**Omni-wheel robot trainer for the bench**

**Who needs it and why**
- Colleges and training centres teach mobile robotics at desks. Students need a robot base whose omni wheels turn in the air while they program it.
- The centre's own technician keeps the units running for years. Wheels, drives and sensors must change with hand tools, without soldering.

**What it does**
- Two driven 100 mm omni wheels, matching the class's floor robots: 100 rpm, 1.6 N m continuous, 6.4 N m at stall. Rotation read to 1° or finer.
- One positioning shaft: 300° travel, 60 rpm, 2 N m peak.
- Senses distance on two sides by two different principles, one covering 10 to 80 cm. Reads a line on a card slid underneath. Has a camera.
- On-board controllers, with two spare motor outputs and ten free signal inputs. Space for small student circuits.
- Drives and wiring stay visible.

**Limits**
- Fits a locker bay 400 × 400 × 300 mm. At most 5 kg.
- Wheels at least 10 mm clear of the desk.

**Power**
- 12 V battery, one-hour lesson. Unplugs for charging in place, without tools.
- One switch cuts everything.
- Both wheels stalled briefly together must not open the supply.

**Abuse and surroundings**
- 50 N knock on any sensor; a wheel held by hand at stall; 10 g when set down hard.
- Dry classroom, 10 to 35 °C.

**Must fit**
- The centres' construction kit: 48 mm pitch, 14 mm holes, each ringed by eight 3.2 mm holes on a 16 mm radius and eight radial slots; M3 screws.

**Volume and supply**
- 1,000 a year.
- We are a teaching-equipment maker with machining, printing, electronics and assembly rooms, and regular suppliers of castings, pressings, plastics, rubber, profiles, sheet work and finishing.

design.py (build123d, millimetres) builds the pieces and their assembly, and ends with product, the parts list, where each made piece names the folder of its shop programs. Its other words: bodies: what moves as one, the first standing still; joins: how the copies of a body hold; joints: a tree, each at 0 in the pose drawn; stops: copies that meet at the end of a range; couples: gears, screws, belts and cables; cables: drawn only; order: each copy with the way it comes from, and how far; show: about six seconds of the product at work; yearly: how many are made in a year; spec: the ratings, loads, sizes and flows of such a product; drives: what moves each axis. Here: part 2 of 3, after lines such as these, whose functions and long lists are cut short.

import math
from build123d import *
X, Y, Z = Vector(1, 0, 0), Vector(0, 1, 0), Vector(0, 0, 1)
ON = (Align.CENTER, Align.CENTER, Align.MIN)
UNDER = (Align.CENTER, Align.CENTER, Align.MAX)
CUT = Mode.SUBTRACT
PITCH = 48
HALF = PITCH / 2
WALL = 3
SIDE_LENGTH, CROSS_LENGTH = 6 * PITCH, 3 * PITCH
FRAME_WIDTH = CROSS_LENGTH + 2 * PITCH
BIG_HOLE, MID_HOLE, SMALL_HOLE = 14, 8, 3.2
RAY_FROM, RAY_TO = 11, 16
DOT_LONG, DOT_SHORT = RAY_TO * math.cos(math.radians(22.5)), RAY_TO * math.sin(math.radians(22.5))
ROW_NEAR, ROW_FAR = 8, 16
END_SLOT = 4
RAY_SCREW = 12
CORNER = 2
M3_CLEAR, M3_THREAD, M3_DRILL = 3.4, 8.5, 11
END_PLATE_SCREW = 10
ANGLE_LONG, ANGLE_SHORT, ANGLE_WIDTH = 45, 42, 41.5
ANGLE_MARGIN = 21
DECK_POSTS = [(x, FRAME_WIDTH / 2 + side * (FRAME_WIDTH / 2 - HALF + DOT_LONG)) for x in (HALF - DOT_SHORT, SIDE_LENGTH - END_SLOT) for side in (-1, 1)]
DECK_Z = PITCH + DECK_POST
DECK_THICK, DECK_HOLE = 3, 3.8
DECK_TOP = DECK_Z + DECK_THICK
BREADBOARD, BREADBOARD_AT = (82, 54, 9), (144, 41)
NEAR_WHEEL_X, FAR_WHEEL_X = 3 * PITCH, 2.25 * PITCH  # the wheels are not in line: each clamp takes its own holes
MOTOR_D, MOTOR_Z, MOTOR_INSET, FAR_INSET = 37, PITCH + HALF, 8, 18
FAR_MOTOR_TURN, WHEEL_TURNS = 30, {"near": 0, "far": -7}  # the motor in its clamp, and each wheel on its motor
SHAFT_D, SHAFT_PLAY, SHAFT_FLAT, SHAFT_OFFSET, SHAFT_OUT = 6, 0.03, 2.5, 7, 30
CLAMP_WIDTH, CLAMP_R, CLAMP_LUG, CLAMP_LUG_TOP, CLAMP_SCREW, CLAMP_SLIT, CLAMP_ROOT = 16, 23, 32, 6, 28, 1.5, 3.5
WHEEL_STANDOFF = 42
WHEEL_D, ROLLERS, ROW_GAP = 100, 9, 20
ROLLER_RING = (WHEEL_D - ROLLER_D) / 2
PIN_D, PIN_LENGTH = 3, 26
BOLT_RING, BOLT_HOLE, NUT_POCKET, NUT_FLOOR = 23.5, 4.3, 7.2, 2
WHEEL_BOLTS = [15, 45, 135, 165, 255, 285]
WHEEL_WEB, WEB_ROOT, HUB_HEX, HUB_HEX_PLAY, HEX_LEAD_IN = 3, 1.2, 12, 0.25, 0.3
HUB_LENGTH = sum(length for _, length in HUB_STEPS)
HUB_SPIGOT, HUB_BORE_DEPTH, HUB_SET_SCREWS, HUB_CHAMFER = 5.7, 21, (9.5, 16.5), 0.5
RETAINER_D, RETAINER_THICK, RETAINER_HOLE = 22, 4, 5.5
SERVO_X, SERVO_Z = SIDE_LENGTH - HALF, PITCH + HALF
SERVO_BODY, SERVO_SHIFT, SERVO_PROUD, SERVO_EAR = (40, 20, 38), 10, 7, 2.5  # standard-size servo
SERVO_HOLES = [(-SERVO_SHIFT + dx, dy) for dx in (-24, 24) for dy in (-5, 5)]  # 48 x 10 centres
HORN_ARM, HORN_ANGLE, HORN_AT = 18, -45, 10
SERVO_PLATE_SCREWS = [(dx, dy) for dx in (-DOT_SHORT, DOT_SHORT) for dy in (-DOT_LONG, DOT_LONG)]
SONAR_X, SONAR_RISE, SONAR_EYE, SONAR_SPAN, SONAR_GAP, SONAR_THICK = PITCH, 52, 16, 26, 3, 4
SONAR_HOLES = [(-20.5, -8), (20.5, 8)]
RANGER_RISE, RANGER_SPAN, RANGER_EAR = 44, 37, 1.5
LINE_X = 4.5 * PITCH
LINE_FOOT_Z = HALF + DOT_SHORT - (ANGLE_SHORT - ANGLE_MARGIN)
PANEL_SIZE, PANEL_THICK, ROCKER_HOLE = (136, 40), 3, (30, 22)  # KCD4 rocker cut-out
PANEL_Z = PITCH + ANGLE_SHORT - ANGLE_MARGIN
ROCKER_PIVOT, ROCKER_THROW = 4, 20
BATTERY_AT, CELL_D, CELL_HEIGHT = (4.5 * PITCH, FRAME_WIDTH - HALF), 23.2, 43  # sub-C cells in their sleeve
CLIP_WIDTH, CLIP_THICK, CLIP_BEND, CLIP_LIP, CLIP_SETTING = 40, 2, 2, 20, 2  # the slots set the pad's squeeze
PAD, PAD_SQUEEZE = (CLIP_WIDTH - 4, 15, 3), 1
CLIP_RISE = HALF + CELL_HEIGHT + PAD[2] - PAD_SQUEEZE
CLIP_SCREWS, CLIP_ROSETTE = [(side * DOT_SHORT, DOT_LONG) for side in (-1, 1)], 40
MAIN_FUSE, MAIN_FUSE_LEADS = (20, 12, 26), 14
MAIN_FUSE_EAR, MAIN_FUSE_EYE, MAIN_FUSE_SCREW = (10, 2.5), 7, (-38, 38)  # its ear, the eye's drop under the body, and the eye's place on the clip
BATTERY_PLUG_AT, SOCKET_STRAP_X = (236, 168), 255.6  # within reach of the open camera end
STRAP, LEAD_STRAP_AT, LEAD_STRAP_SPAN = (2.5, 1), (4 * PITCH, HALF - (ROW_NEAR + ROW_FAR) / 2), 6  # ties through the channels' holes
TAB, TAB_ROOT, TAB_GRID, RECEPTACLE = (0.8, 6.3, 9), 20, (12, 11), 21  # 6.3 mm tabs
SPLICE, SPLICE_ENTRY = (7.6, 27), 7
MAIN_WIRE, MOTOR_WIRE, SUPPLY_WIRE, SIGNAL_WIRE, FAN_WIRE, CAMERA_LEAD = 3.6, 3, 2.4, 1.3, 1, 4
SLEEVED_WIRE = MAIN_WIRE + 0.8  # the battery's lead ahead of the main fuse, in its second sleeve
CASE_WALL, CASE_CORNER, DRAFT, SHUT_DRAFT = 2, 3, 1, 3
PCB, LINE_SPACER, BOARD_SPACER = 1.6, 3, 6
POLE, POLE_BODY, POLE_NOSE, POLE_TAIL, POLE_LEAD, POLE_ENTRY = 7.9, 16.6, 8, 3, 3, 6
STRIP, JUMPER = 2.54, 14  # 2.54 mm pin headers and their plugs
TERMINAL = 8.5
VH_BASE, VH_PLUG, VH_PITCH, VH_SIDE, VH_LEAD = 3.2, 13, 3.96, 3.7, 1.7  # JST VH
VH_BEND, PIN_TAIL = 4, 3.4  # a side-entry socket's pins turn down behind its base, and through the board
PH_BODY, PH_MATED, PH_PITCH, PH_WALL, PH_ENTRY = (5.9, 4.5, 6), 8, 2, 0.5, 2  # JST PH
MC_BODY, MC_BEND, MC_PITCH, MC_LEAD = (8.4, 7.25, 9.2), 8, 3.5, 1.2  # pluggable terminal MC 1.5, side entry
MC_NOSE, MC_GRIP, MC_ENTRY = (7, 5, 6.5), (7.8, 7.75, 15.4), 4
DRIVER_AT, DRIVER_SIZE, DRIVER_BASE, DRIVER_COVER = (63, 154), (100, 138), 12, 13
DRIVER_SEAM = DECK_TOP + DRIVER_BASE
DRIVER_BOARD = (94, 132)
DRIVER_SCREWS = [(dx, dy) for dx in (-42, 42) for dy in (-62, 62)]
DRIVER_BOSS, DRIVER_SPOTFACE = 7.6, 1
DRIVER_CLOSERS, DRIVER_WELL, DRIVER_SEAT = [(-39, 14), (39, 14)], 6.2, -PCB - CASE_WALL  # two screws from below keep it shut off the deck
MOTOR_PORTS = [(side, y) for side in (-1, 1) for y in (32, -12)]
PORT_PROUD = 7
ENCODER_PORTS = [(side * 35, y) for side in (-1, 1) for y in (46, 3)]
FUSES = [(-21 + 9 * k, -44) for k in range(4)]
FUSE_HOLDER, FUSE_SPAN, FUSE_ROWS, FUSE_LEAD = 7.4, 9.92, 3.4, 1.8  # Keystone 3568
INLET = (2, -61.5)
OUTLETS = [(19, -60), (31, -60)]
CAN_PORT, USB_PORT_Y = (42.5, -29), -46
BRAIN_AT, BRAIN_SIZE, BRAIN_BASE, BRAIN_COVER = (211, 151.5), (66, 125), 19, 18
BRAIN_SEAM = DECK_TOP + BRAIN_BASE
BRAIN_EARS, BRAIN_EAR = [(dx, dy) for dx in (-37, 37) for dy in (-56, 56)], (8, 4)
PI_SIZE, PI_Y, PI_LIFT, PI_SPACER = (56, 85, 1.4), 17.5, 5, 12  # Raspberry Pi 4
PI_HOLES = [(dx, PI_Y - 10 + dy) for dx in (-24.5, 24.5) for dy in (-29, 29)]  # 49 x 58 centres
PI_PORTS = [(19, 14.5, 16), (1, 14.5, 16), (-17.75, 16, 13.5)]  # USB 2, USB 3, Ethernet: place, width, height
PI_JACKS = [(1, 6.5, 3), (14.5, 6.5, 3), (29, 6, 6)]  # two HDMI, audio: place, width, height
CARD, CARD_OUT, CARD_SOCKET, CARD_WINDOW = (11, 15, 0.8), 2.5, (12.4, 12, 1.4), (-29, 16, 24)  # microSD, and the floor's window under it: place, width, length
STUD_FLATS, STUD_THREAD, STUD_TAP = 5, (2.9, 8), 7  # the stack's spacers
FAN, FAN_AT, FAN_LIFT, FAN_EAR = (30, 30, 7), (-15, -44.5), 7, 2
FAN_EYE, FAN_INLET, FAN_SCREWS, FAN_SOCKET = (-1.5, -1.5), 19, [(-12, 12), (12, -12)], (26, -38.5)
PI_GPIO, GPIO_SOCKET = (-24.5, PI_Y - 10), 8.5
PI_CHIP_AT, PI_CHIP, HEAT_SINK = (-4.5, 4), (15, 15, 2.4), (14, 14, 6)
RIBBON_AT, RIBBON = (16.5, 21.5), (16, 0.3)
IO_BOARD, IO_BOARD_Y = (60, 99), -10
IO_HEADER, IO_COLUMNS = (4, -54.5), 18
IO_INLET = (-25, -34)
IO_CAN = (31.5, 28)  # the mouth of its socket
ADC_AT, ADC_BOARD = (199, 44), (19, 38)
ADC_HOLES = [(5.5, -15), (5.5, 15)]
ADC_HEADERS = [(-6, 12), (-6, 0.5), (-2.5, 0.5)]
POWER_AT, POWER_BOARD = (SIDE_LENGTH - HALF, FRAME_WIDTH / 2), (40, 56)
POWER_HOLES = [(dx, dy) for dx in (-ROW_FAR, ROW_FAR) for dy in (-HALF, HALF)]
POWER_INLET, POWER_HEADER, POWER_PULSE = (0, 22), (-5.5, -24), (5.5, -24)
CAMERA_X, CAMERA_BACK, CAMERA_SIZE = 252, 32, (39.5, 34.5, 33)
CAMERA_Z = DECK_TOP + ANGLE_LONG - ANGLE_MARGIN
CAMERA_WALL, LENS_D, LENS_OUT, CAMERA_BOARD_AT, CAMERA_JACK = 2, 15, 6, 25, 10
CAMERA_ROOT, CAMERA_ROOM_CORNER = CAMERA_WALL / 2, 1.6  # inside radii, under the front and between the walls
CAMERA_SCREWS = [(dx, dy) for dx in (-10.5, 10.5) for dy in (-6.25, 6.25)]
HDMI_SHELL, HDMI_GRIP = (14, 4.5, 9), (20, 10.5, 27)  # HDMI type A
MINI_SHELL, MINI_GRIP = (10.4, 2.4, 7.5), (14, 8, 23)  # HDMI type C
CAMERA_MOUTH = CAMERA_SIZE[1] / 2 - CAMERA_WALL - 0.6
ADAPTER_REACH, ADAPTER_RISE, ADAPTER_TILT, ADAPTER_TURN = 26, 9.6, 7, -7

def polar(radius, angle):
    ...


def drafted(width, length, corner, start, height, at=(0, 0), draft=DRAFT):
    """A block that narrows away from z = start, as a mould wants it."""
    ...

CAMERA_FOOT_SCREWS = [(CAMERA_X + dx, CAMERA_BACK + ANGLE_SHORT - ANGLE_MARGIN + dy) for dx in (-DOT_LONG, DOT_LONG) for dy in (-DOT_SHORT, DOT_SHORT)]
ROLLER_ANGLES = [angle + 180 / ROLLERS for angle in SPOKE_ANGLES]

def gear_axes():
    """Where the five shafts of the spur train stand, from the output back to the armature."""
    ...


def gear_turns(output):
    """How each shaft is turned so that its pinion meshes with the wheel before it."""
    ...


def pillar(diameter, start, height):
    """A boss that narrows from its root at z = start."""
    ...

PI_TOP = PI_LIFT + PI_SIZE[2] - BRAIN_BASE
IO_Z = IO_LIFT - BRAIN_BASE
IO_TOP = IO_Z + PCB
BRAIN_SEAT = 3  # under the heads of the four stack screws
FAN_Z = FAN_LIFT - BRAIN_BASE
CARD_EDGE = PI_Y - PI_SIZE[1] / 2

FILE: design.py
def camera_room():
    width, height, depth = CAMERA_SIZE
    block = drafted(width - 2 * CAMERA_WALL, height - 2 * CAMERA_WALL, CAMERA_ROOM_CORNER, 0, depth - CAMERA_WALL)
    with BuildPart() as hollow:
        add(block)
        fillet(hollow.edges().group_by(Axis.Z)[-1], CAMERA_ROOT)
    return hollow.part


def camera_window():
    with BuildPart() as window:
        with BuildSketch(Plane.XZ.offset(-CAMERA_SIZE[1] / 2 - 1)), Locations((0, CAMERA_JACK)):
            RectangleRounded(MINI_GRIP[0] + 1, MINI_GRIP[1] + 1, 2.5)
        extrude(amount=CAMERA_WALL + 2)
    return window.part


def make_camera_case():
    """z = 0 at its open back, the lens toward +z."""
    width, height, depth = CAMERA_SIZE
    ceiling = depth - CAMERA_WALL
    block, hollow, window = drafted(width, height, CORNER + 0.5, 0, depth), camera_room(), camera_window()
    boss, seat = drafted(5.4, 6.6, 2.4, ceiling, -ceiling, draft=DRAFT * 0.6), pillar(4.8, ceiling, CAMERA_BOARD_AT - ceiling)
    with BuildPart() as part:
        add(block)
        fillet(part.edges().group_by(Axis.Z)[-1], 0.8)
        add([hollow, window], mode=CUT)
        with GridLocations(2 * RAY_TO - 0.4, 0, 2, 1):
            add(boss)
        with Locations(CAMERA_SCREWS):
            add(seat)
        with Locations([(x, y, CAMERA_BOARD_AT) for x, y in CAMERA_SCREWS]):
            Cone(1.9 / 2, 1.7 / 2, ceiling - CAMERA_BOARD_AT, align=ON, mode=CUT)
        with GridLocations(2 * RAY_TO, 0, 2, 1):
            Cone(2.4 / 2, 2 / 2, 20, align=ON, mode=CUT)
        with Locations((0, 0, ceiling)):
            Cylinder(LENS_D / 2 + 0.3, CAMERA_WALL, align=ON, mode=CUT)
    return part.part


# ---------------------------------------------------------------- boards (bare)


def board(size, holes, diameter, leads=(), middle=(0, 0), slots=()):
    with BuildPart() as part:
        with BuildSketch():
            with Locations(middle):
                RectangleRounded(*size, CORNER)
            with Locations(holes):
                Circle(diameter / 2, mode=CUT)
            for places, lead in leads:
                with Locations(places):
                    Circle(lead / 2, mode=CUT)
            for at, length, width in slots:
                with Locations(at):
                    SlotOverall(length, width, mode=CUT)
        extrude(amount=PCB)
    return part.part


def pair(at, pitch, along=(1, 0)):
    return [(at[0] + way * along[0] * pitch / 2, at[1] + way * along[1] * pitch / 2) for way in (-1, 1)]


IO_SLOT = (RIBBON_AT, RIBBON[0] + 3, 2)
POLE_REACH = POLE_TAIL + POLE_BODY + POLE_NOSE
PORT_TAIL = DRIVER_SIZE[0] / 2 + PORT_PROUD - POLE_REACH
PORT_LEADS = [pair((side * (PORT_TAIL + POLE_TAIL / 2), y), POLE, (0, -side)) for side, y in MOTOR_PORTS]
IO_INLET_LEADS = pair((IO_INLET[0] + VH_BEND, IO_INLET[1]), VH_PITCH, (0, 1))
IO_CAN_LEADS = pair((IO_CAN[0] - MC_BEND, IO_CAN[1]), MC_PITCH, (0, 1))


def make_driver_board():
    return board(DRIVER_BOARD, DRIVER_SCREWS + DRIVER_CLOSERS, SMALL_HOLE, [(sum(PORT_LEADS, pair(INLET, POLE)), POLE_LEAD), ([lead for at in OUTLETS for lead in pair(at, VH_PITCH)], VH_LEAD), ([lead for at in FUSES for end in pair(at, FUSE_SPAN, (0, 1)) for lead in pair(end, FUSE_ROWS)], FUSE_LEAD)])


def make_io_board():
    return board(IO_BOARD, PI_HOLES, SMALL_HOLE, [(IO_INLET_LEADS, VH_LEAD), (IO_CAN_LEADS, MC_LEAD)], (0, IO_BOARD_Y), [IO_SLOT])


def make_converter_board():
    return board(ADC_BOARD, ADC_HOLES, SMALL_HOLE)


def make_servo_board():
    return board(POWER_BOARD, POWER_HOLES, SMALL_HOLE, [(pair(POWER_INLET, VH_PITCH), VH_LEAD)])


# ---------------------------------------------------------------- bought units


def make_computer():
    """In the case's own x and y, its underside on z = 0."""
    width, length, thick = PI_SIZE
    with BuildPart() as part:
        with BuildSketch():
            with Locations((0, PI_Y)):
                RectangleRounded(width, length, 3)
            with Locations(PI_HOLES):
                Circle(2.7 / 2, mode=CUT)
        extrude(amount=thick)
        for x, across, height in PI_PORTS:
            with Locations((x, PI_Y + length / 2 + 2.5, thick)):
                Box(across, 20, height, align=(Align.CENTER, Align.MAX, Align.MIN))
            with Locations([(x, PI_Y + length / 2 + 2.5, thick + z) for z in ((4, 12) if height > 15 else (6.5,))]):
                Box(12.5, 18, 5.2 if height > 15 else 9, mode=CUT)
        for y, across, height in PI_JACKS:
            with Locations((width / 2 + 1.5, y, thick + height / 2)):
                Box(8, across, height, align=(Align.MAX, Align.CENTER, Align.CENTER))
                Box(10, across - 1.6, height - 1.6, mode=CUT)
        with Locations((*PI_CHIP_AT, thick)):
            Box(*PI_CHIP, align=ON)  # processor
        with Locations((-4.5, 20, thick)):
            Box(15, 10, 1, align=ON)  # memory
        with Locations((*RIBBON_AT, thick)):
            Box(RIBBON[0] + 5, 3, 5.5, align=ON)
        with Locations((*RIBBON_AT, thick + 1)):
            Box(*RIBBON, 5, align=ON, mode=CUT)
        with Locations((*PI_GPIO, thick)):
            Box(2 * STRIP, 20 * STRIP, STRIP, align=ON)
            with GridLocations(STRIP, STRIP, 2, 20):
                Box(0.64, 0.64, STRIP + 6, align=ON)
        with Locations((0, CARD_EDGE + 1.5)):
            Box(*CARD_SOCKET, align=(Align.CENTER, Align.MIN, Align.MAX))
        with Locations((0, CARD_EDGE - CARD_OUT, -CARD_SOCKET[2] / 2)):
            Box(*CARD, align=(Align.CENTER, Align.MIN, Align.CENTER), mode=CUT)
    return part.part


def make_memory_card():
    """y = 0 at the edge that a fingernail takes."""
    width, length, thick = CARD
    with BuildPart() as part:
        with BuildSketch():
            RectangleRounded(width, length, 0.8, align=(Align.CENTER, Align.MIN))
            with Locations((width / 2, length)):
                Rectangle(2.6, 11, mode=CUT)
        extrude(amount=thick / 2, both=True)
    return part.part


def make_fan():
    """A blower that draws from z = 0 and blows toward +y; its wheel is left out."""
    width, length, height = FAN
    scroll = width / 2 + FAN_EYE[0]
    with BuildPart() as part:
        with BuildSketch():
            with Locations(FAN_EYE):
                Circle(scroll)
            with Locations((width / 2, length / 2)):
                Rectangle(20, scroll + 5, align=Align.MAX)
        extrude(amount=height)
        with BuildSketch():
            SlotCenterToCenter(math.dist(*FAN_SCREWS), 6, rotation=-45)
            with Locations(FAN_SCREWS):
                Circle(1.2, mode=CUT)
        extrude(amount=FAN_EAR)
        with Locations(FAN_EYE):
            Cylinder(FAN_INLET / 2, height - 1, align=ON, mode=CUT)
        with Locations((width / 2 - 1, length / 2, 1)):
            Box(18, scroll, height - 2, align=(Align.MAX, Align.MAX, Align.MIN), mode=CUT)
        with Locations((*FAN_EYE, height)):
            Cylinder(6, height - 1, align=UNDER)
    return part.part


def make_heat_sink():
    with BuildPart() as part:
        Box(*HEAT_SINK, align=ON)
        with Locations((0, 0, 1.5)), GridLocations(2.6, 0, 5, 1):
            Box(1.6, *HEAT_SINK[1:], align=ON, mode=CUT)
    return part.part


def make_stacking_socket():
    with BuildPart() as part:
        Box(2 * STRIP, 20 * STRIP, GPIO_SOCKET, align=ON)
        with GridLocations(STRIP, STRIP, 2, 20):
            Box(0.64, 0.64, 6.5, align=ON, mode=CUT)
    return part.part


RIBBON_FOOT = BRAIN_SEAM + PI_TOP + 1
ADAPTER_Z = BRAIN_SEAM + BRAIN_COVER + ADAPTER_RISE
RIBBON_HEAD = ADAPTER_Z - 2


def make_ribbon():
    """Straight in both sockets, and twisted between them."""
    length, straight = RIBBON_HEAD - RIBBON_FOOT, 5
    with BuildPart() as part:
        for z, turn in ((0, 0), (straight, 0), (length - straight, ADAPTER_TURN), (length, ADAPTER_TURN)):
            with BuildSketch(Plane.XY.offset(z)):
                Rectangle(*RIBBON, rotation=turn)
        loft(ruled=True)
    return part.part


def make_adapter():
    """z = 0 at the mouth of its HDMI socket."""
    across, high, deep = HDMI_SHELL
    with BuildPart() as part:
        Box(across + 1.2, high + 1.5, deep + 2, align=UNDER)
        Box(across, high, deep, align=UNDER, mode=CUT)
        with Locations((0, -high / 2 - 0.75, 0)):
            Box(25, 1.2, ADAPTER_REACH + 5, align=(Align.CENTER, Align.MAX, Align.MAX))
        with Locations((0, -high / 2 - 1.95, -ADAPTER_REACH)):
            Box(RIBBON[0] + 5, 4, 5, align=(Align.CENTER, Align.MAX, Align.CENTER))
        with Locations(Rot(-ADAPTER_TILT, 0, 0) * Pos(0, RIBBON_HEAD - ADAPTER_Z, -ADAPTER_REACH)):
            Box(RIBBON[0], 10, RIBBON[1], align=(Align.CENTER, Align.MAX, Align.CENTER), mode=CUT)
    return part.part


def hdmi_plug(shell, grip):
    across, high, long = grip
    with BuildPart() as part:
        with BuildSketch():
            RectangleRounded(across, high, 2.5)
        extrude(amount=long - 5)
        with BuildSketch(Plane.XY.offset(long - 5)):
            RectangleRounded(across, high, 2.5)
        with BuildSketch(Plane.XY.offset(long)):
            RectangleRounded(0.6 * across, high - 1, high / 2 - 1)
        loft()
        with Locations((0, 0, long)):
            Cylinder(high / 2 - 1.4, long / 3, align=ON)
        with Locations([(0, 0, long + long / 9 * (k + 0.5)) for k in range(3)]):
            Cylinder(high / 2 - 0.8, long / 18, align=ON)
        with Locations([(0, side * high / 2, z) for side in (-1, 1) for z in (5, 8, 11)]):
            Box(across / 2, 1, 1.2, mode=CUT)
        Box(*shell, align=UNDER)
    return part.part


def make_camera_module():
    """In the case's frame: sensor board and lens, and behind them the board with the HDMI socket."""
    across, high, deep = MINI_SHELL
    with BuildPart() as part:
        with BuildSketch(Plane.XY.offset(CAMERA_BOARD_AT)):
            RectangleRounded(25, 24, 2)
            with Locations(CAMERA_SCREWS):
                Circle(1.15, mode=CUT)
        extrude(amount=-1)
        with Locations((0, 0, CAMERA_BOARD_AT)):
            Cylinder(LENS_D / 2, CAMERA_SIZE[2] + LENS_OUT - CAMERA_BOARD_AT, align=ON)
        with Locations((0, 0, CAMERA_SIZE[2] + LENS_OUT)):
            Cylinder(LENS_D / 2 - 1.2, 0.8, align=UNDER, mode=CUT)
        with Locations((0, 0, CAMERA_JACK + high / 2 + 0.75)):
            Box(across + 1.2, 2 * CAMERA_MOUTH, 1, align=ON)
            with GridLocations(0, 16, 1, 2):
                Cylinder(2, CAMERA_BOARD_AT - CAMERA_JACK - high / 2 - 1, align=ON)
        with Locations((0, CAMERA_MOUTH, CAMERA_JACK)):
            Box(across + 1.2, deep + 2, high + 1.5, align=(Align.CENTER, Align.MAX, Align.CENTER))
            Box(across, deep, high, align=(Align.CENTER, Align.MAX, Align.CENTER), mode=CUT)
    return part.part


def make_breadboard():
    """Half size, 400 ties on a 2.54 pitch: two fields and two pairs of rails."""
    length, width, height = BREADBOARD
    face = 2.5
    strips = [(9.7, 16.2, [(STRIP * (k - 14.5), STRIP * (r + 1.5)) for k in range(30) for r in range(5)]), (22.6, 8.8, [(STRIP * (k - 14), STRIP * r) for k in range(29) if k % 6 < 5 for r in (8.25, 9.25)])]
    tops = [Face(Wire.make_rect(length, across, Plane((0, side * y, height))), [Wire.make_rect(0.8, 0.8, Plane((u, side * v, height))) for u, v in ties]) for y, across, ties in strips for side in (-1, 1)]
    with BuildPart() as part:
        with BuildSketch():
            Rectangle(length, width)
            with Locations([(-length / 2, y) for y in (-22, 0, 22)]):
                Rectangle(3, 4)
            with Locations([(x, -width / 2) for x in (-26, 26)]):
                Rectangle(3.5, 2.4, mode=CUT)
        extrude(amount=height - face)
        extrude(tops, face, dir=-Z, clean=False)
    return part.part


def make_battery():
    """Ten sub-C cells standing in a sleeve."""
    with BuildPart() as part:
        with BuildSketch():
            Rectangle(4 * CELL_D, 2 * CELL_D - 4)
            Rectangle(5 * CELL_D - 4, CELL_D)
            with GridLocations(CELL_D, CELL_D, 5, 2):
                Circle(CELL_D / 2)
        extrude(amount=CELL_HEIGHT)
    return part.part


def make_pad():
    """At its free thickness, from the face that sticks to the clip."""
    with BuildPart() as part:
        Box(*PAD, align=ON)
    return part.part


def make_fuse_case():
    """Its ear and both leads below, its cap on a strap above."""
    (length, width, height), (ear, ear_thick) = MAIN_FUSE, MAIN_FUSE_EAR
    with BuildPart() as part:
        with BuildSketch():
            RectangleRounded(length, width, 3)
        extrude(amount=height / 2)
        with BuildSketch(Plane.XY.offset(height / 2)):
            RectangleRounded(length - 2, width - 1, 3)
        extrude(amount=height / 2, taper=3)
        fillet(part.edges().group_by(Axis.Z)[-1], 2)
        with BuildSketch(Plane.XZ), Locations((length / 2 + 1, height / 2 + 3)):
            SlotOverall(16, 11, rotation=90)
            SlotOverall(13, 8, rotation=90, mode=CUT)
        extrude(amount=2, both=True)
        with BuildSketch(Plane.XZ.offset(width / 2)), Locations((0, -MAIN_FUSE_EYE)):
            Circle(ear / 2)
            Rectangle(ear, MAIN_FUSE_EYE, align=(Align.CENTER, Align.MIN))
            Circle(M3_CLEAR / 2, mode=CUT)
        extrude(amount=-ear_thick)
        with GridLocations(MAIN_FUSE_LEADS, 0, 2, 1):
            Cylinder(1.9, height / 4, align=ON, mode=CUT)  # where its leads enter
        with Locations((MAIN_FUSE_LEADS / 2, 0)):
            Cylinder(SLEEVED_WIRE / 2 + 0.1, height / 4, align=ON, mode=CUT)  # the battery's, with its sleeve
    return part.part


def spline(play=0):
    """The 25-tooth servo spline."""
    return [polar((2.95 if k % 2 else 2.7) + play, 360 * k / 50) for k in range(50)]


def make_servo_case():
    """z = 0 at the ears' outer face, on the output's axis."""
    length, width, depth = SERVO_BODY
    with BuildPart() as part:
        with BuildSketch(Plane.XY.offset(SERVO_PROUD)), Locations((-SERVO_SHIFT, 0)):
            RectangleRounded(length, width, 1.5)
        extrude(amount=-depth)
        chamfer(part.edges().group_by(Axis.Z)[-1], 0.8)
        with BuildSketch():
            with Locations((-SERVO_SHIFT, 0)):
                RectangleRounded(54, width - 1, 1.5)
            with Locations(SERVO_HOLES):
                Circle(1.8, mode=CUT)
        extrude(amount=-SERVO_EAR)
        with BuildSketch(Plane.XY.offset(SERVO_PROUD)):
            Circle(8.5)
            with Locations((-9, 0)):
                Circle(5)
        extrude(amount=1.2)
        with Locations((0, 0, SERVO_PROUD)):
            Cylinder(6, HORN_AT - SERVO_PROUD - 0.5, align=ON)
        Cylinder(3.03, HORN_AT, align=ON, mode=CUT)
        Cylinder(7.3, 4.2, align=ON, mode=CUT)
    return part.part


def make_servo_output():
    with BuildPart() as part:
        with Locations((0, 0, 0.1)):
            Cylinder(7, 4, align=ON)
            Cylinder(3, HORN_AT - 0.1, align=ON)
        with BuildSketch(Plane.XY.offset(HORN_AT)):
            Polygon(spline(), align=None)
        extrude(amount=3.2)
        with Locations((0, 0, HORN_AT + 3.2)):
            Cylinder(3 / 2, 7, align=UNDER, mode=CUT)  # M3
    return part.part


def make_horn():
    with BuildPart() as part:
        Cylinder(4.5, 6.5, align=ON)
        with BuildSketch(Plane.XY.offset(3)):
            Polygon([(-HORN_ARM + 2, -2), (0, -5.5), (HORN_ARM - 2, -2), (HORN_ARM - 2, 2), (0, 5.5), (-HORN_ARM + 2, 2)], align=None)
            with GridLocations(2 * HORN_ARM - 4, 0, 2, 1):
                Circle(2.05)
            with Locations([(side * x, 0) for side in (-1, 1) for x in (7, 10, 13, 16)]):
                Circle(0.7, mode=CUT)
        extrude(amount=2.4)
        with BuildSketch():
            Polygon(spline(), align=None)
        extrude(amount=3.2, mode=CUT)
        with Locations((0, 0, 4.4)):
            Cylinder(3.1, 3, align=ON, mode=CUT)
        Hole(SMALL_HOLE / 2)
    return part.part


def make_sonar_board():
    """z = 0 at its front face."""
    with BuildPart() as part:
        with BuildSketch():
            Rectangle(45, 20)
            with Locations(SONAR_HOLES):
                Circle(1.1, mode=CUT)
        extrude(amount=-1.5)
        with BuildSketch(), Locations((0, 7.5)):
            SlotOverall(10, 4)  # crystal
        extrude(amount=SONAR_GAP - 0.4)
        with Locations((0, -5, -1.5)):
            Box(4 * STRIP, STRIP, 8, align=UNDER)
        with Locations((0, 2, -1.5)), GridLocations(15, 0, 3, 1):
            Box(4, 9, 1.5, align=UNDER)
    return part.part


def make_transducer():
    with BuildPart() as part:
        Cylinder(SONAR_EYE / 2, 12, align=ON)
        fillet(part.edges().group_by(Axis.Z)[-1], 0.6)
        with Locations((0, 0, 12)):
            Cylinder(SONAR_EYE / 2 - 1.6, 1.5, align=UNDER, mode=CUT)
    return part.part


def make_transducer_mesh():
    with BuildPart() as part:
        Cylinder(SONAR_EYE / 2 - 1.6, 0.5, align=ON)
    return part.part


def make_ranger():
    """z = 0 at the back of its ears."""
    with BuildPart() as part:
        with BuildSketch():
            SlotCenterToCenter(RANGER_SPAN, 7.5)
            with GridLocations(RANGER_SPAN, 0, 2, 1):
                Circle(SMALL_HOLE / 2, mode=CUT)
        extrude(amount=RANGER_EAR)
        Box(29.5, 13, 6.3, align=ON)
        Box(29.5, 8.4, 11.5, align=ON)
        with Locations((4.5, 0, 11.5)):
            Box(18, 7.2, 2, align=ON)
        with Locations((4.5, 0, 13.5)):
            Box(16, 5.2, 0.8, align=UNDER, mode=CUT)
        with Locations((-10, 0, 11.5)):
            Cylinder(3.6, 2, align=ON)
        with Locations((-10, 0, 13.5)):
            Cylinder(2.6, 0.8, align=UNDER, mode=CUT)
        with Locations((0, -6.5, 0)):
            Box(10, 6, 5, align=(Align.CENTER, Align.MAX, Align.MIN))
    return part.part


def make_line_sensor():
    with BuildPart() as part:
        with BuildSketch():
            with Locations((0, -6)):
                RectangleRounded(48, 26, CORNER)
            with GridLocations(2 * RAY_SCREW, 0, 2, 1):
                Circle(SMALL_HOLE / 2, mode=CUT)
        extrude(amount=PCB)
        with Locations((0, -14)), GridLocations(12, 0, 4, 1):
            Box(3.6, 2.9, 1.7, align=UNDER)
        with Locations((0, 0, PCB)):
            Box(9, 4, 2.8, align=ON)
    return part.part


ROCKER_FLOOR = ROCKER_PIVOT - 11.5 * math.sin(math.radians(ROCKER_THROW / 2)) - 3 * math.cos(math.radians(ROCKER_THROW / 2))


def make_switch_body():
    """z = 0 at the panel's face."""
    across, high = ROCKER_HOLE
    with BuildPart() as part:
        with BuildSketch():
            RectangleRounded(across + 8, high + 9, 2)
        extrude(amount=3)
        with BuildSketch(Plane.XY.offset(3)):
            RectangleRounded(across + 4, high + 5, 2)
        extrude(amount=4, taper=5)
        with BuildSketch():
            RectangleRounded(across - 0.2, high - 0.2, 1)
        extrude(amount=-TAB_ROOT)
        with BuildSketch(Plane.XZ):
            for side in (-1, 1):
                Polygon([(side * (across / 2 - 0.2), -PANEL_THICK), (side * (across / 2 + 0.5), -PANEL_THICK), (side * (across / 2 - 0.2), -12)][::-side], align=None)
        extrude(amount=4, both=True)
        with Locations((0, 0, -2)), GridLocations(across - 3.4, 0, 2, 1):
            Box(1.2, 10, 18, align=UNDER, mode=CUT)
        with Locations((0, 0, -TAB_ROOT)), GridLocations(*TAB_GRID, 2, 2):
            Box(*TAB, align=UNDER)
        with Locations((0, 0, ROCKER_FLOOR)):
            Box(25.4, 18.4, 10, align=ON, mode=CUT)
        with Locations((0, 0, ROCKER_PIVOT)):
            Cylinder(1.05, 21, rotation=(90, 0, 0), mode=CUT)
    return part.part


def make_rocker():
    with BuildPart() as part:
        with BuildSketch(Plane.XZ):
            with BuildLine():
                Polyline((11.5, 10), (11.5, -3), (-11.5, -3), (-11.5, 10))
                ThreePointArc((-11.5, 10), (0, 8.3), (11.5, 10))
            make_face()
        extrude(amount=9, both=True)
        Cylinder(1, 20.6, rotation=(90, 0, 0))
    return part.part


# ---------------------------------------------------------------- connectors and small parts (bought; they mate along +z)


def make_pole_socket():
    with BuildPart() as part:
        Box(3, POLE, POLE_TAIL, align=ON)
        with Locations((0, 0, POLE_TAIL)):
            Box(POLE, POLE, POLE_BODY + POLE_NOSE, align=ON)
        with Locations((0, 0, POLE_TAIL + POLE_BODY)):
            Box(POLE - 1.6, POLE - 1.6, POLE_NOSE, align=ON, mode=CUT)
    return part.part


def make_pole_lead_socket():
    with BuildPart() as part:
        Box(POLE, POLE, POLE_BODY + POLE_NOSE, align=ON)
        Cylinder(2.3, POLE_ENTRY, align=ON, mode=CUT)
        with Locations((0, 0, POLE_BODY)):
            Box(POLE - 1.6, POLE - 1.6, POLE_NOSE, align=ON, mode=CUT)
    return part.part


def make_pole_plug():
    with BuildPart() as part:
        Box(POLE, POLE, POLE_BODY, align=ON)
        Box(POLE - 1.6, POLE - 1.6, POLE_NOSE, align=UNDER)
        with Locations((0, 0, POLE_BODY)):
            Cylinder(2.3, POLE_ENTRY, align=UNDER, mode=CUT)
            with GridLocations(0, POLE, 1, 2):
                Box(3.5, 1.2, 12, align=UNDER, mode=CUT)  # dovetail ways
    return part.part


def make_receptacle():
    with BuildPart() as part:
        with BuildSketch():
            RectangleRounded(4, 9, 1)
        extrude(amount=RECEPTACLE / 2)
        with Locations((0, 0, RECEPTACLE)):
            Cylinder(3, RECEPTACLE / 2, align=UNDER)
            Cylinder(2, 4, align=UNDER, mode=CUT)
        Box(*TAB, align=ON, mode=CUT)
    return part.part


def make_splice():
    diameter, length = SPLICE
    with BuildPart() as part:
        Cylinder(diameter / 2, length, align=ON)
        with Locations(Plane.XY.offset(length), Plane.YX):
            Cylinder(diameter / 2 - 0.6, SPLICE_ENTRY, align=UNDER, mode=CUT)
    return part.part


def make_vh_socket():
    with BuildPart() as part:
        with Locations((0, -VH_SIDE)):
            Box(7.9, 8.5, VH_BASE, align=(Align.CENTER, Align.MIN, Align.MIN))
        with Locations((0, 4.2)):
            Box(5, 1.2, 9.4, align=ON)
        with GridLocations(VH_PITCH, 0, 2, 1):
            Box(1.14, 1.14, VH_BASE + 7.7, align=ON)
    return part.part


def make_vh_side_socket():
    """It lies on a board at y = -VH_SIDE."""
    body = make_vh_socket()
    with BuildPart() as part:
        add(body)
        with GridLocations(VH_PITCH, 0, 2, 1):
            Box(1.14, 1.14, VH_BEND + 1.14 / 2, align=UNDER)
            with Locations((0, 0, -VH_BEND)):
                Box(1.14, VH_SIDE + PIN_TAIL, 1.14, align=(Align.CENTER, Align.MAX, Align.CENTER))
    return part.part


def ph_nose():
    """What enters a PH socket, with the key that lets it in one way only."""
    width, depth, height = PH_BODY
    with BuildPart() as nose, Locations((0, 0, height)):
        Box(width - 2 * PH_WALL, depth - 2 * PH_WALL, height - 1, align=UNDER)
        Box(1, depth / 2, height - 1, align=(Align.CENTER, Align.MIN, Align.MAX))
    return nose.part


def make_ph_socket():
    nose = ph_nose()
    with BuildPart() as part:
        Box(*PH_BODY, align=ON)
        add(nose, mode=CUT)
        with GridLocations(PH_PITCH, 0, 2, 1):
            Box(0.5, 0.5, PH_BODY[2] - 1, align=ON)
    return part.part


def make_ph_plug():
    """z = 0 at the foot of its socket."""
    nose, (width, depth, height) = ph_nose(), PH_BODY
    with BuildPart() as part:
        add(nose)
        with Locations((0, 0, height)):
            Box(width, depth, PH_MATED - height, align=ON)
        with GridLocations(PH_PITCH, 0, 2, 1):
            Box(0.5, 0.5, height - 0.8, align=ON, mode=CUT)
            with Locations((0, 0, PH_MATED)):
                Box(1.5, 1.8, PH_ENTRY, align=UNDER, mode=CUT)
    return part.part


def terminal_nose():
    """What enters the terminal's socket; two cut corners let it in one way only."""
    with BuildPart() as nose:
        with BuildSketch() as sketch:
            Rectangle(*MC_NOSE[:2])
            chamfer(sketch.vertices().group_by(Axis.Y)[0], 1)
        extrude(amount=-MC_NOSE[2])
    return nose.part


def make_terminal_socket():
    """z = 0 at its mouth; its pins turn down, toward -y."""
    nose = terminal_nose()
    with BuildPart() as part:
        Box(*MC_BODY, align=UNDER)
        add(nose, mode=CUT)
        with Locations((0, -MC_BODY[1] / 2, -MC_BEND)), GridLocations(MC_PITCH, 0, 2, 1):
            Box(0.8, PIN_TAIL, 0.8, align=(Align.CENTER, Align.MAX, Align.CENTER))
    return part.part


def make_terminal_plug():
    nose = terminal_nose()
    with BuildPart() as part:
        add(nose)
        Box(*MC_GRIP, align=ON)
        with Locations((0, 0, MC_GRIP[2])), GridLocations(MC_PITCH, 0, 2, 1):
            Cylinder(1.3, MC_ENTRY, align=UNDER, mode=CUT)
            with Locations((0, 2.6)):
                Box(2.4, 1.6, 1, align=ON)  # release buttons
    return part.part


def make_vh_plug():
    with BuildPart() as part:
        Box(7.9, 6.8, VH_PLUG, align=ON)
        with Locations((0, 4, VH_PLUG)):
            Box(4, 1.6, 5, align=UNDER)
        with GridLocations(VH_PITCH, 0, 2, 1):
            Box(1.14, 1.14, 8, align=ON, mode=CUT)
        with Locations((0, 0, VH_PLUG)), GridLocations(VH_PITCH, 0, 2, 1):
            Box(3, 3.6, 3, align=UNDER, mode=CUT)
    return part.part


def pin_header(ways):
    with BuildPart() as part:
        Box(ways * STRIP, STRIP, STRIP, align=ON)
        with GridLocations(STRIP, 0, ways, 1):
            Box(0.64, 0.64, STRIP + 6, align=ON)
    return part.part


def jumper_plug(ways):
    with BuildPart() as part:
        Box(ways * STRIP, STRIP - 0.04, JUMPER, align=ON)
        with GridLocations(STRIP, 0, ways, 1):
            Box(0.64, 0.64, 6.5, align=ON, mode=CUT)
        with Locations((0, 0, JUMPER)), GridLocations(STRIP, 0, ways, 1):
            Box(1.8, 1.8, 2, align=UNDER, mode=CUT)
    return part.part


def make_io_header():
    with BuildPart() as part:
        Box(IO_COLUMNS * STRIP, 3 * STRIP, 4 * STRIP, align=UNDER)  # with its bent tails
        with GridLocations(STRIP, STRIP, IO_COLUMNS, 3):
            Box(0.64, 0.64, 6, align=ON)
    return part.part


def make_fuse_holder():
    with BuildPart() as part:
        Box(6.7, 16, FUSE_HOLDER, align=ON)
        with Locations((0, 0, FUSE_HOLDER)), GridLocations(0, 8.1, 1, 2):
            Box(0.8, 2.8, 6.5, align=UNDER, mode=CUT)
    return part.part


def make_fuse():
    """Mini blade fuse, ISO 8820-3 type F."""
    with BuildPart() as part:
        with BuildSketch():
            RectangleRounded(3.8, 10.9, 1)
        extrude(amount=10)
        chamfer(part.edges().group_by(Axis.Z)[-1], 0.6)
        with GridLocations(0, 8.1, 1, 2):
            Box(0.8, 2.8, 6, align=UNDER)
    return part.part


def make_terminal():
    with BuildPart() as part:
        Box(2 * STRIP + 0.5, 6.2, TERMINAL, align=ON)
        with Locations((0, 0, TERMINAL)), GridLocations(STRIP, 0, 2, 1):
            Cylinder(0.9, 3, align=UNDER, mode=CUT)
    return part.part


def tie(bundle):
    with BuildPart() as part:
        Cylinder(bundle / 2 + 1, 3.5)
        with Locations((0, bundle / 2 + 2.2)):
            Box(4.5, 4, 5)
        Cylinder(bundle / 2, 6, mode=CUT)
    return part.part


def strap(width, height):
    """A tie drawn tight round a rectangle, its head toward +y."""
    wide, thick = STRAP
    with BuildPart() as part:
        with BuildSketch():
            RectangleRounded(width + 2 * thick, height + 2 * thick, thick)
            Rectangle(width, height, mode=CUT)
        extrude(amount=wide / 2, both=True)
        with Locations((0, height / 2)):
            Box(4.5, 4, 4.5, align=(Align.CENTER, Align.MIN, Align.CENTER))
    return part.part


def spacer(outer, bore, length):
    with BuildPart() as part:
        Cylinder(outer / 2, length, align=ON)
        Hole(bore / 2)
    return part.part


def dowel(diameter, length):
    with BuildPart() as part:
        Cylinder(diameter / 2, length, align=ON)
        chamfer(part.edges().filter_by(GeomType.CIRCLE), 0.3)
    return part.part


def make_stack_spacer():
    """A hexagon pillar, tapped at its foot, whose stud forms its own thread in the cover."""
    thread, length = STUD_THREAD
    with BuildPart() as part:
        with BuildSketch():
            RegularPolygon(STUD_FLATS / 2, 6, major_radius=False)
        extrude(amount=PI_SPACER)
        with Locations((0, 0, PI_SPACER)):
            Cylinder(thread / 2, length, align=ON)
        chamfer(part.edges().group_by(Axis.Z)[-1], 0.5)
        Cylinder(2.5 / 2, STUD_TAP, align=ON, mode=CUT)  # M2.5
    return part.part


def cap_screw(thread, length):
    """ISO 4762."""
    head, key = {2: (3.8, 1.5), 2.5: (4.5, 2), 3: (5.5, 2.5), 4: (7, 3), 5: (8.5, 4)}[thread]
    with BuildPart() as part:
        Cylinder(head / 2, thread, align=ON)
        Cylinder(thread / 2, length, align=UNDER)
        chamfer(part.edges().group_by(Axis.Z)[-1] + part.edges().group_by(Axis.Z)[0], thread / 10)
        with BuildSketch(Plane.XY.offset(thread)):
            RegularPolygon(key / 2, 6, major_radius=False)
        extrude(amount=-0.55 * thread, mode=CUT)
    return part.part


def dome_screw(thread, length, head, high, point=0):
    """ISO 7380, or with a point a pan-head tapping screw."""
    with BuildPart() as part:
        with BuildSketch(Plane.XZ):
            with BuildLine():
                Polyline((head / 4, high), (0, high), (0, -length), (thread / (10 if point else 2.6), -length), (thread / 2, (point or 0.36) - length), (thread / 2, 0), (head / 2, 0), (head / 2, high * (0.5 if point else 0.15)))
                RadiusArc((head / 2, high * (0.5 if point else 0.15)), (head / 4, high), -head / 2)
            make_face()
        revolve(axis=Axis.Z)
        with BuildSketch(Plane.XY.offset(high)):
            RegularPolygon(thread / 3, 6, major_radius=False)
        extrude(amount=-0.6 * high, mode=CUT)
    return part.part


def set_screw(thread, length):
    """ISO 4026."""
    with BuildPart() as part:
        Cylinder(thread / 2, length, align=UNDER)
        chamfer(part.edges().group_by(Axis.Z)[0], 0.45)
        with BuildSketch():
            RegularPolygon(thread / 4, 6, major_radius=False)
        extrude(amount=-2.3, mode=CUT)
    return part.part


def nut(thread, flats, high, washer=0, collar=0):
    """With a washer, a nut that carries its own toothed washer; with a collar, ISO 10511 with its nylon ring."""
    with BuildPart() as part:
        with BuildSketch():
            RegularPolygon(flats / 2, 6, major_radius=False)
        extrude(amount=high)
        if washer:
            with BuildSketch():
                Circle(washer / 2)
                with PolarLocations(washer / 2, 10):
                    Rectangle(1, 0.8, mode=CUT)
            extrude(amount=0.6)
        if collar:
            with Locations((0, 0, high)):
                Cone(flats / 2 - 0.2, flats / 2 - 0.7, collar, align=ON)
        Hole(thread / 2)
    return part.part


# ---------------------------------------------------------------- where everything stands


def frame(origin, z_dir=Z, x_dir=None):
    return Plane(origin, x_dir=x_dir, z_dir=z_dir).location


def spots(base, points, z=0):
    return [base * Pos(x, y, z) for x, y in points]


def behind(screws, grip):
    """The nuts of these screws."""
    return [screw * Pos(0, 0, -grip) * FLIP for screw in screws]


def axis_of(place):
    return tuple(round(v, 6) for v in place.z_axis.direction)


FLIP, LEVEL = Rot(180, 0, 0), Location()
PAIR = [(-RAY_SCREW, 0), (RAY_SCREW, 0)]

CROSS_XS = (HALF, SIDE_LENGTH - HALF)
END_PLATES = [frame((x, FRAME_WIDTH / 2 + side * CROSS_LENGTH / 2, HALF), -side * Y, side * X) for x in CROSS_XS for side in (-1, 1)]
SONAR = frame((SONAR_X, 0, HALF), -Y, X)
SONAR_BOARD = SONAR * Pos(0, SONAR_RISE, -SONAR_GAP)
RANGER = frame((0, HALF, HALF), -X, -Y)
SERVO_MOUNT = frame((SERVO_X, 0, HALF), -Y, X)
SERVO = SERVO_MOUNT * Pos(0, SERVO_Z - HALF)
LINE_ANGLE = frame((LINE_X, 0, LINE_FOOT_Z), Z, -Y)
LINE_SENSOR = Pos(LINE_X, ANGLE_MARGIN - ANGLE_LONG, LINE_FOOT_Z - LINE_SPACER - PCB)
PANEL = frame((0, FRAME_WIDTH / 2, PANEL_Z), -X, -Y)
SWITCH = PANEL * Pos(0, 0, PANEL_THICK)
ROCKER = SWITCH * Pos(0, 0, ROCKER_PIVOT) * Rot(0, ROCKER_THROW / 2, 0)
RECEPTACLES = [SWITCH * FLIP * Pos(side * TAB_GRID[0] / 2, pole * TAB_GRID[1] / 2, TAB_ROOT + 1) for side in (-1, 1) for pole in (-1, 1)]
SPLICES = [frame(at, way, Z.cross(way)) for at, way in (((58, 128, 61), Vector(0.8, 0.2, -0.55)), ((58, 105, 70), Vector(0.45, -0.88, 0.15)))]  # each forks a main lead to both poles of the rocker
CLIPS = [frame((BATTERY_AT[0], BATTERY_AT[1] + side * (HALF + CLIP_THICK), HALF), -side * Y, side * X) for side in (-1, 1)]
FUSE_SCREW = CLIPS[1] * Pos(*MAIN_FUSE_SCREW, CLIP_THICK)
FUSE_CASE = Pos(FUSE_SCREW.position) * Pos(0, CLIP_THICK + MAIN_FUSE[1] / 2, MAIN_FUSE_EYE)
LEAD_STRAP = frame((LEAD_STRAP_AT[0], FRAME_WIDTH + (MAIN_WIRE - WALL) / 2, LEAD_STRAP_AT[1]), X, -Z)
SOCKET_STRAP = frame((SOCKET_STRAP_X, BATTERY_PLUG_AT[1], PITCH + (POLE - WALL) / 2), X, Y)
DRIVER, BRAIN = Pos(*DRIVER_AT, DRIVER_SEAM), Pos(*BRAIN_AT, BRAIN_SEAM)
ADC, POWER = Pos(*ADC_AT, DECK_TOP + BOARD_SPACER + PCB), Pos(*POWER_AT, PITCH + BOARD_SPACER + PCB)
CAMERA = frame((CAMERA_X, CAMERA_BACK, CAMERA_Z), -Y, X)
CAMERA_PLUG = CAMERA * frame((0, CAMERA_MOUTH, CAMERA_JACK), Y, X)
ADAPTER = Pos(*BRAIN_AT) * Pos(*RIBBON_AT, ADAPTER_Z) * Rot(0, 0, ADAPTER_TURN) * frame((0, -ADAPTER_REACH, 0), -Y, X) * Rot(ADAPTER_TILT, 0, 0)
MOTORS = {"near": frame((NEAR_WHEEL_X, MOTOR_INSET, MOTOR_Z), -Y, X), "far": frame((FAR_WHEEL_X, FRAME_WIDTH - FAR_INSET, MOTOR_Z), Y, -X) * Rot(0, 0, FAR_MOTOR_TURN)}
CLAMPS = {"near": frame((NEAR_WHEEL_X, HALF, MOTOR_Z), -Y, X), "far": frame((FAR_WHEEL_X, FRAME_WIDTH - HALF - ROW_FAR, MOTOR_Z), -Y, X)}
WHEELS = {side: motor * Pos(0, -SHAFT_OFFSET, WHEEL_STANDOFF) * Rot(0, 0, WHEEL_TURNS[side]) for side, motor in MOTORS.items()}

POLES = {colour: [DRIVER * frame((side * PORT_TAIL, y + way * POLE / 2, POLE / 2), side * X, Y) for side, y in MOTOR_PORTS] + [DRIVER * Pos(INLET[0] + way * POLE / 2, INLET[1])] for colour, way in (("Red", -1), ("Black", 1))}
POLES_USED = (0, 3, 4)  # far motor, near motor, inlet
LEAD_POLES = {colour: frame((BATTERY_PLUG_AT[0], BATTERY_PLUG_AT[1] + way * POLE / 2, PITCH + POLE / 2), X, Y) for colour, way in (("Red", -1), ("Black", 1))}
POLE_PLUGS = {colour: [places[k] * Pos(0, 0, POLE_REACH) for k in POLES_USED] + [LEAD_POLES[colour] * Pos(0, 0, POLE_BODY + POLE_NOSE)] for colour, places in POLES.items()}
ENCODER_HEADERS = [DRIVER * Pos(x, y) * Rot(0, 0, 90) for x, y in ENCODER_PORTS]
ADC_PINS = [ADC * Pos(x, y) * Rot(0, 0, 90) for x, y in ADC_HEADERS]
POWER_PINS = POWER * Pos(*POWER_HEADER)
BLOWER = BRAIN * Pos(*FAN_AT, FAN_Z)
PH_SOCKETS = [BRAIN * Pos(*FAN_SOCKET, IO_Z) * Rot(0, 0, 90) * FLIP, POWER * Pos(*POWER_PULSE)]
VH_SOCKETS = spots(DRIVER, OUTLETS) + [BRAIN * frame((*IO_INLET, IO_TOP + VH_SIDE), -X, -Y), POWER * Pos(*POWER_INLET)]
VH_PLUGS = [socket * Pos(0, 0, VH_BASE) for socket in VH_SOCKETS]
DRIVER_TERMINAL, IO_TERMINAL = DRIVER * Pos(*CAN_PORT) * Rot(0, 0, 90), BRAIN * frame((*IO_CAN, IO_TOP + MC_BODY[1] / 2), X, Y)
IO_PINS = BRAIN * frame((*IO_HEADER, IO_TOP + 1.5 * STRIP), -Y, X)
IO_USED = {"ranger": 3, "trigger": 4, "echo": 5, "clock": 7, "data": 8, "servo": 12}
IO_PLUGS = {use: IO_PINS * Pos((column - (IO_COLUMNS - 1) / 2) * STRIP, 0) * Rot(0, 0, 90) for use, column in IO_USED.items()}
ON_PINS = Pos(0, 0, STRIP)

# Every job on the robot: its piece, and the places of the copies that do it.
JOBS = {
    "side channels": ("Side channel", [Pos(0, HALF), Pos(0, FRAME_WIDTH - HALF)]),
    "cross channels": ("Cross channel", [Pos(x, PITCH) * Rot(0, 0, 90) for x in CROSS_XS]),
    "end plates": ("End plate", END_PLATES),
    "corner angle": ("Angle", [Pos(0, HALF, PITCH - WALL) * FLIP]),
    "switch angles": ("Angle", [Pos(0, FRAME_WIDTH / 2 + side * PITCH, PITCH) for side in (-1, 1)]),
    "line angle": ("Angle", [LINE_ANGLE]),
    "camera angle": ("Angle", [frame((CAMERA_X, CAMERA_BACK, DECK_TOP), Y, Z)]),
    "deck posts": ("Deck post", spots(LEVEL, DECK_POSTS, PITCH)),
    "clips": ("Battery clip", CLIPS),
    "pads": ("Battery pad", [clip * frame((0, CLIP_RISE, (CLIP_THICK + CLIP_BEND + CLIP_LIP) / 2), -Y, X) for clip in CLIPS]),
    "battery": ("Battery", [Pos(*BATTERY_AT, PITCH)]),
    "main fuse": ("Main fuse", [FUSE_CASE]),
    "red lead socket": ("Red lead socket", [LEAD_POLES["Red"]]),
    "black lead socket": ("Black lead socket", [LEAD_POLES["Black"]]),
    "deck": ("Deck", [Pos(0, 0, DECK_Z)]),
    "breadboard": ("Breadboard", [Pos(*BREADBOARD_AT, DECK_TOP)]),
    "panel": ("Switch panel", [PANEL]),
    "switch": ("Switch body", [SWITCH]),
    "rocker": ("Rocker", [ROCKER]),
    "receptacles": ("Tab receptacle", RECEPTACLES),
    "splices": ("Splice", SPLICES),
    "lead strap": ("Lead strap", [LEAD_STRAP]),
    "socket strap": ("Socket strap", [SOCKET_STRAP]),
    "sonar bracket": ("Sonar bracket", [SONAR]),
    "sonar board": ("Sonar board", [SONAR_BOARD]),
    "transducers": ("Transducer", spots(SONAR_BOARD, [(-SONAR_SPAN / 2, 0), (SONAR_SPAN / 2, 0)])),
    "meshes": ("Transducer mesh", spots(SONAR_BOARD, [(-SONAR_SPAN / 2, 0), (SONAR_SPAN / 2, 0)], 10.5)),
    "sonar spacers": ("Sonar spacer", spots(SONAR_BOARD, SONAR_HOLES)),
    "ranger bracket": ("Ranger bracket", [RANGER]),
    "ranger": ("Infrared ranger", [RANGER * Pos(0, RANGER_RISE, WALL)]),
    "line sensor": ("Line sensor", [LINE_SENSOR]),
    "line spacers": ("Short spacer", spots(LINE_SENSOR, PAIR, PCB)),
    "servo plate": ("Servo plate", [SERVO_MOUNT]),
    "servo": ("Servo case", [SERVO]),
    "servo output": ("Servo output", [SERVO * Rot(0, 0, HORN_ANGLE)]),
    "horn": ("Horn", [SERVO * Pos(0, 0, HORN_AT) * Rot(0, 0, HORN_ANGLE)]),
    "driver base": ("Driver base", [DRIVER]),
    "driver board": ("Driver board", [DRIVER * Pos(0, 0, -PCB)]),
    "driver cover": ("Driver cover", [DRIVER]),
    "red sockets": ("Red socket", POLES["Red"]),
    "black sockets": ("Black socket", POLES["Black"]),
    "red plugs": ("Red plug", POLE_PLUGS["Red"][:-1]),
    "black plugs": ("Black plug", POLE_PLUGS["Black"][:-1]),
    "red battery plug": ("Red plug", POLE_PLUGS["Red"][-1:]),
    "black battery plug": ("Black plug", POLE_PLUGS["Black"][-1:]),
    "fuse holders": ("Fuse holder", spots(DRIVER, FUSES)),
    "fuses": ("Fuse", spots(DRIVER, FUSES, FUSE_HOLDER)),
    "encoder headers": ("Header 4", ENCODER_HEADERS),
    "converter headers": ("Header 4", ADC_PINS),
    "servo header": ("Header 3", [POWER_PINS]),
    "fan socket": ("PH socket", PH_SOCKETS[:1]),
    "pulse socket": ("PH socket", PH_SOCKETS[1:]),
    "fan plug": ("PH plug", PH_SOCKETS[:1]),
    "pulse plug": ("PH plug", PH_SOCKETS[1:]),
    "encoder plugs": ("Plug 4", [header * ON_PINS for header in ENCODER_HEADERS[::3]]),
    "converter plugs": ("Plug 4", [header * ON_PINS for header in ADC_PINS]),
    "servo plug": ("Plug 3", [POWER_PINS * ON_PINS]),
    "io plugs": ("Plug 3", list(IO_PLUGS.values())),
    "driver terminal": ("Terminal", [DRIVER_TERMINAL]),
    "io terminal": ("Terminal socket", [IO_TERMINAL]),
    "terminal plug": ("Terminal plug", [IO_TERMINAL]),
    "outlets": ("VH socket", VH_SOCKETS[:2]),
    "io inlet": ("VH side socket", VH_SOCKETS[2:3]),
    "servo inlet": ("VH socket", VH_SOCKETS[3:]),
    "deck vh plugs": ("VH plug", VH_PLUGS[:3]),
    "servo vh plug": ("VH plug", VH_PLUGS[3:]),
    "brain base": ("Controller base", [BRAIN]),
    "brain cover": ("Controller cover", [BRAIN]),
    "fan": ("Fan", [BLOWER]),
    "card": ("Memory card", [BRAIN * Pos(0, CARD_EDGE - CARD_OUT, PI_LIFT - BRAIN_BASE - CARD_SOCKET[2] / 2)]),
    "computer": ("Computer", [BRAIN * Pos(0, 0, PI_LIFT - BRAIN_BASE)]),
    "heat sink": ("Heat sink", [BRAIN * Pos(*PI_CHIP_AT, PI_TOP + PI_CHIP[2])]),
    "stack spacers": ("Stack spacer", spots(BRAIN, PI_HOLES, PI_TOP)),
    "stacking socket": ("Stacking socket", [BRAIN * Pos(*PI_GPIO, IO_Z - GPIO_SOCKET)]),
    "io board": ("IO board", [BRAIN * Pos(0, 0, IO_Z)]),
    "io header": ("IO header", [IO_PINS]),
    "ribbon": ("Camera ribbon", [Pos(BRAIN_AT[0] + RIBBON_AT[0], BRAIN_AT[1] + RIBBON_AT[1], RIBBON_FOOT)]),
    "adapter": ("Camera adapter", [ADAPTER]),
    "camera plug": ("Mini HDMI plug", [CAMERA_PLUG]),
    "adapter plug": ("HDMI plug", [ADAPTER]),
    "camera case": ("Camera case", [CAMERA]),
    "camera": ("Camera module", [CAMERA]),
    "converter": ("Converter board", [ADC * Pos(0, 0, -PCB)]),
    "converter spacers": ("Board spacer", spots(ADC, ADC_HOLES, -PCB - BOARD_SPACER)),
    "servo board": ("Servo board", [POWER * Pos(0, 0, -PCB)]),
    "servo board spacers": ("Board spacer", spots(POWER, POWER_HOLES, -PCB - BOARD_SPACER)),
    "edge screws": ("Screw M3x10", [plate * frame((side * HALF, y, END_SLOT), side * X) for plate in END_PLATES for side in (-1, 1) for y in (-ROW_FAR, ROW_FAR)]),
    "face screws": ("Screw M3x10", [plate * Pos(x, y, -WALL) * FLIP for plate in END_PLATES for x in (-END_PLATE_SCREW, END_PLATE_SCREW) for y in (-END_PLATE_SCREW, END_PLATE_SCREW)]),
    "corner post screw": ("Screw M3x12", [Pos(*DECK_POSTS[0], PITCH - 2 * WALL) * FLIP]),
    "post screws": ("Screw M3x10", [place * Pos(0, 0, -WALL) * FLIP for place in spots(LEVEL, DECK_POSTS[1:], PITCH)]),
    "deck screws": ("Screw M3x10", spots(LEVEL, DECK_POSTS, DECK_TOP)),
    "horn screw": ("Button screw M3x6", [SERVO * Pos(0, 0, HORN_AT + 4.4)]),  # with a locking patch
    "sonar board screws": ("Screw M2x8", [place * FLIP for place in spots(SONAR_BOARD, SONAR_HOLES, -1.5)]),
    "stack screws": ("Screw M2.5x8", [place * FLIP for place in spots(BRAIN, PI_HOLES, BRAIN_SEAT - BRAIN_BASE)]),
    "lens screws": ("Tapping screw 2.2", [place * FLIP for place in spots(CAMERA, CAMERA_SCREWS, CAMERA_BOARD_AT - 1)]),
    "fan screws": ("Tapping screw 2.2", spots(BLOWER, FAN_SCREWS, FAN_EAR)),
    "closing screws": ("Tapping screw 2.9", [place * FLIP for place in spots(DRIVER, DRIVER_CLOSERS, DRIVER_SEAT)]),
    "camera screws": ("Tapping screw 2.9", [place * FLIP for place in spots(CAMERA, [(-RAY_TO, 0), (RAY_TO, 0)], -WALL)]),
}

# Screws that take a nut: the screw, its places, and the grip.
BOLTED = {
    "corner": ("Screw M3x10", spots(Pos(HALF, HALF, PITCH), [(0, -RAY_SCREW - 1), (0, RAY_SCREW), (DOT_LONG, DOT_SHORT)]), 2 * WALL),
    "switch angle": ("Screw M3x10", [Pos(HALF + DOT_LONG, FRAME_WIDTH / 2 + side * PITCH + y, PITCH + WALL) for side in (-1, 1) for y in (-DOT_SHORT, DOT_SHORT)], 2 * WALL),
    "clip": ("Screw M3x10", [place * FLIP for clip in CLIPS for place in spots(clip, CLIP_SCREWS)], CLIP_THICK + WALL),
    "main fuse": ("Button screw M3x12", [FUSE_SCREW], CLIP_THICK + MAIN_FUSE_EAR[1]),
    "panel": ("Screw M3x10", spots(SWITCH, [(side * PITCH + x, 0) for side in (-1, 1) for x in (1 - RAY_TO, RAY_TO - 1)]), PANEL_THICK + WALL),
    "sonar": ("Screw M3x12", spots(SONAR, PAIR, SONAR_THICK), SONAR_THICK + WALL),
    "ranger stem": ("Screw M3x10", spots(RANGER, PAIR, WALL), 2 * WALL),
    "ranger ear": ("Screw M3x10", [place * FLIP for place in spots(RANGER, [(side * RANGER_SPAN / 2, RANGER_RISE) for side in (-1, 1)])], WALL + RANGER_EAR),
    "servo plate": ("Screw M3x10", spots(SERVO_MOUNT, SERVO_PLATE_SCREWS, WALL), 2 * WALL),
    "servo ear": ("Screw M3x10", spots(SERVO, SERVO_HOLES, WALL), WALL + SERVO_EAR),
    "line angle": ("Screw M3x10", [frame((LINE_X + x, -WALL, HALF), -Y) for x in (-DOT_LONG, DOT_LONG)], 2 * WALL),
    "line sensor": ("Button screw M3x12", [place * FLIP for place in spots(LINE_SENSOR, PAIR)], PCB + LINE_SPACER + WALL),
    "camera angle": ("Screw M3x10", spots(LEVEL, CAMERA_FOOT_SCREWS, DECK_TOP + WALL), WALL + DECK_THICK),
    "driver": ("Screw M3x30", spots(DRIVER, DRIVER_SCREWS, DRIVER_COVER - DRIVER_SPOTFACE), DRIVER_COVER - DRIVER_SPOTFACE + DRIVER_BASE + DECK_THICK),
    "brain": ("Screw M3x10", spots(BRAIN, BRAIN_EARS[::3], BRAIN_EAR[1] - BRAIN_BASE), BRAIN_EAR[1] + DECK_THICK),
    "converter": ("Screw M3x16", spots(ADC, ADC_HOLES), PCB + BOARD_SPACER + DECK_THICK),
    "servo board": ("Screw M3x16", spots(POWER, POWER_HOLES), PCB + BOARD_SPACER + WALL),
}
for job, (screw, places, grip) in BOLTED.items():
    JOBS[f"{job} screws"], JOBS[f"{job} nuts"] = (screw, places), ("Lock nut M3", behind(places, grip))

ROWS = {"outer": Pos(0, 0, ROW_GAP / 2) * Rot(0, 0, 60), "inner": Pos(0, 0, -ROW_GAP / 2) * Rot(0, 0, 120) * FLIP}
GEARS = ["Output shaft", "Third gear", "Second gear", "First gear", "Armature"]
for side, motor in MOTORS.items():
    wheel, clamp = WHEELS[side], CLAMPS[side]
    hub = wheel * Pos(0, 0, -WHEEL_WEB - HUB_LENGTH)
    rollers = [wheel * row * Rot(0, 0, angle) * frame((ROLLER_RING, 0, 0), Y) for row in ROWS.values() for angle in ROLLER_ANGLES]
    bolts = [wheel * Rot(0, 0, angle) * Pos(BOLT_RING, 0, ROW_GAP / 2 + NUT_FLOOR) * Rot(0, 0, 30) for angle in WHEEL_BOLTS]
    JOBS |= {f"{side} {gear}": (gear, [motor * Pos(*axis) * Rot(0, 0, turn)]) for gear, axis, turn in zip(GEARS, gear_axes(), gear_turns(WHEEL_TURNS[side]))}
    JOBS |= {f"{side} {job}": entry for job, entry in {
        "clamp": ("Motor clamp", [clamp]),
        "foot screws": ("Screw M3x8", [clamp * frame((x, -HALF - WALL, 0), -Y) for x, _ in PAIR]),
        "clamp screw": ("Screw M3x16", [clamp * frame((-CLAMP_SCREW, CLAMP_LUG_TOP, 0), Y)]),
        "gearbox": ("Gearbox", [motor]),
        "bush": ("Output bush", [motor * Pos(0, -SHAFT_OFFSET)]),
        "can": ("Motor can", [motor]),
        "magnets": ("Field magnet", [motor * Rot(0, 0, turn) for turn in (25, 205)]),
        "brushes": ("Brush", [motor * Rot(0, 0, turn) for turn in (0, 180)]),
        "encoder": ("Encoder board", [motor]),
        "cap": ("Encoder cap", [motor]),
        "hub": ("Hub", [hub]),
        "set screws": ("Set screw", [hub * frame((0, SHAFT_FLAT + 6, z), Y) for z in HUB_SET_SCREWS]),  # on the flat, with threadlocker
        "retainer": ("Retainer", [wheel * Pos(0, 0, WHEEL_WEB)]),
        "axle screw": ("Screw M5x14", [wheel * Pos(0, 0, WHEEL_WEB + RETAINER_THICK)]),  # with threadlocker
        "faces": ("Wheel face", [wheel * row for row in ROWS.values()]),
        "cores": ("Wheel core", [wheel * row * FLIP for row in ROWS.values()]),
        "roller cores": ("Roller core", rollers),
        "treads": ("Roller tread", rollers),
        "pins": ("Roller pin", [roller * Pos(0, 0, -PIN_LENGTH / 2) for roller in rollers]),
        "bolts": ("Screw M4x30", bolts),
        "nuts": ("Lock nut M4", behind(bolts, ROW_GAP + 2 * NUT_FLOOR)),
    }.items()}


# ---------------------------------------------------------------- wiring


def end(place, x=0, y=0, z=0, straight=4):
    """A point on a plug, and a second one straight out of it."""
    return [(place * Pos(x, y, z + out)).position for out in (0, straight)]


def row(place, count, z, pitch=STRIP, y=0):
    return [end(place, (k - (count - 1) / 2) * pitch, y, z) for k in range(count)]
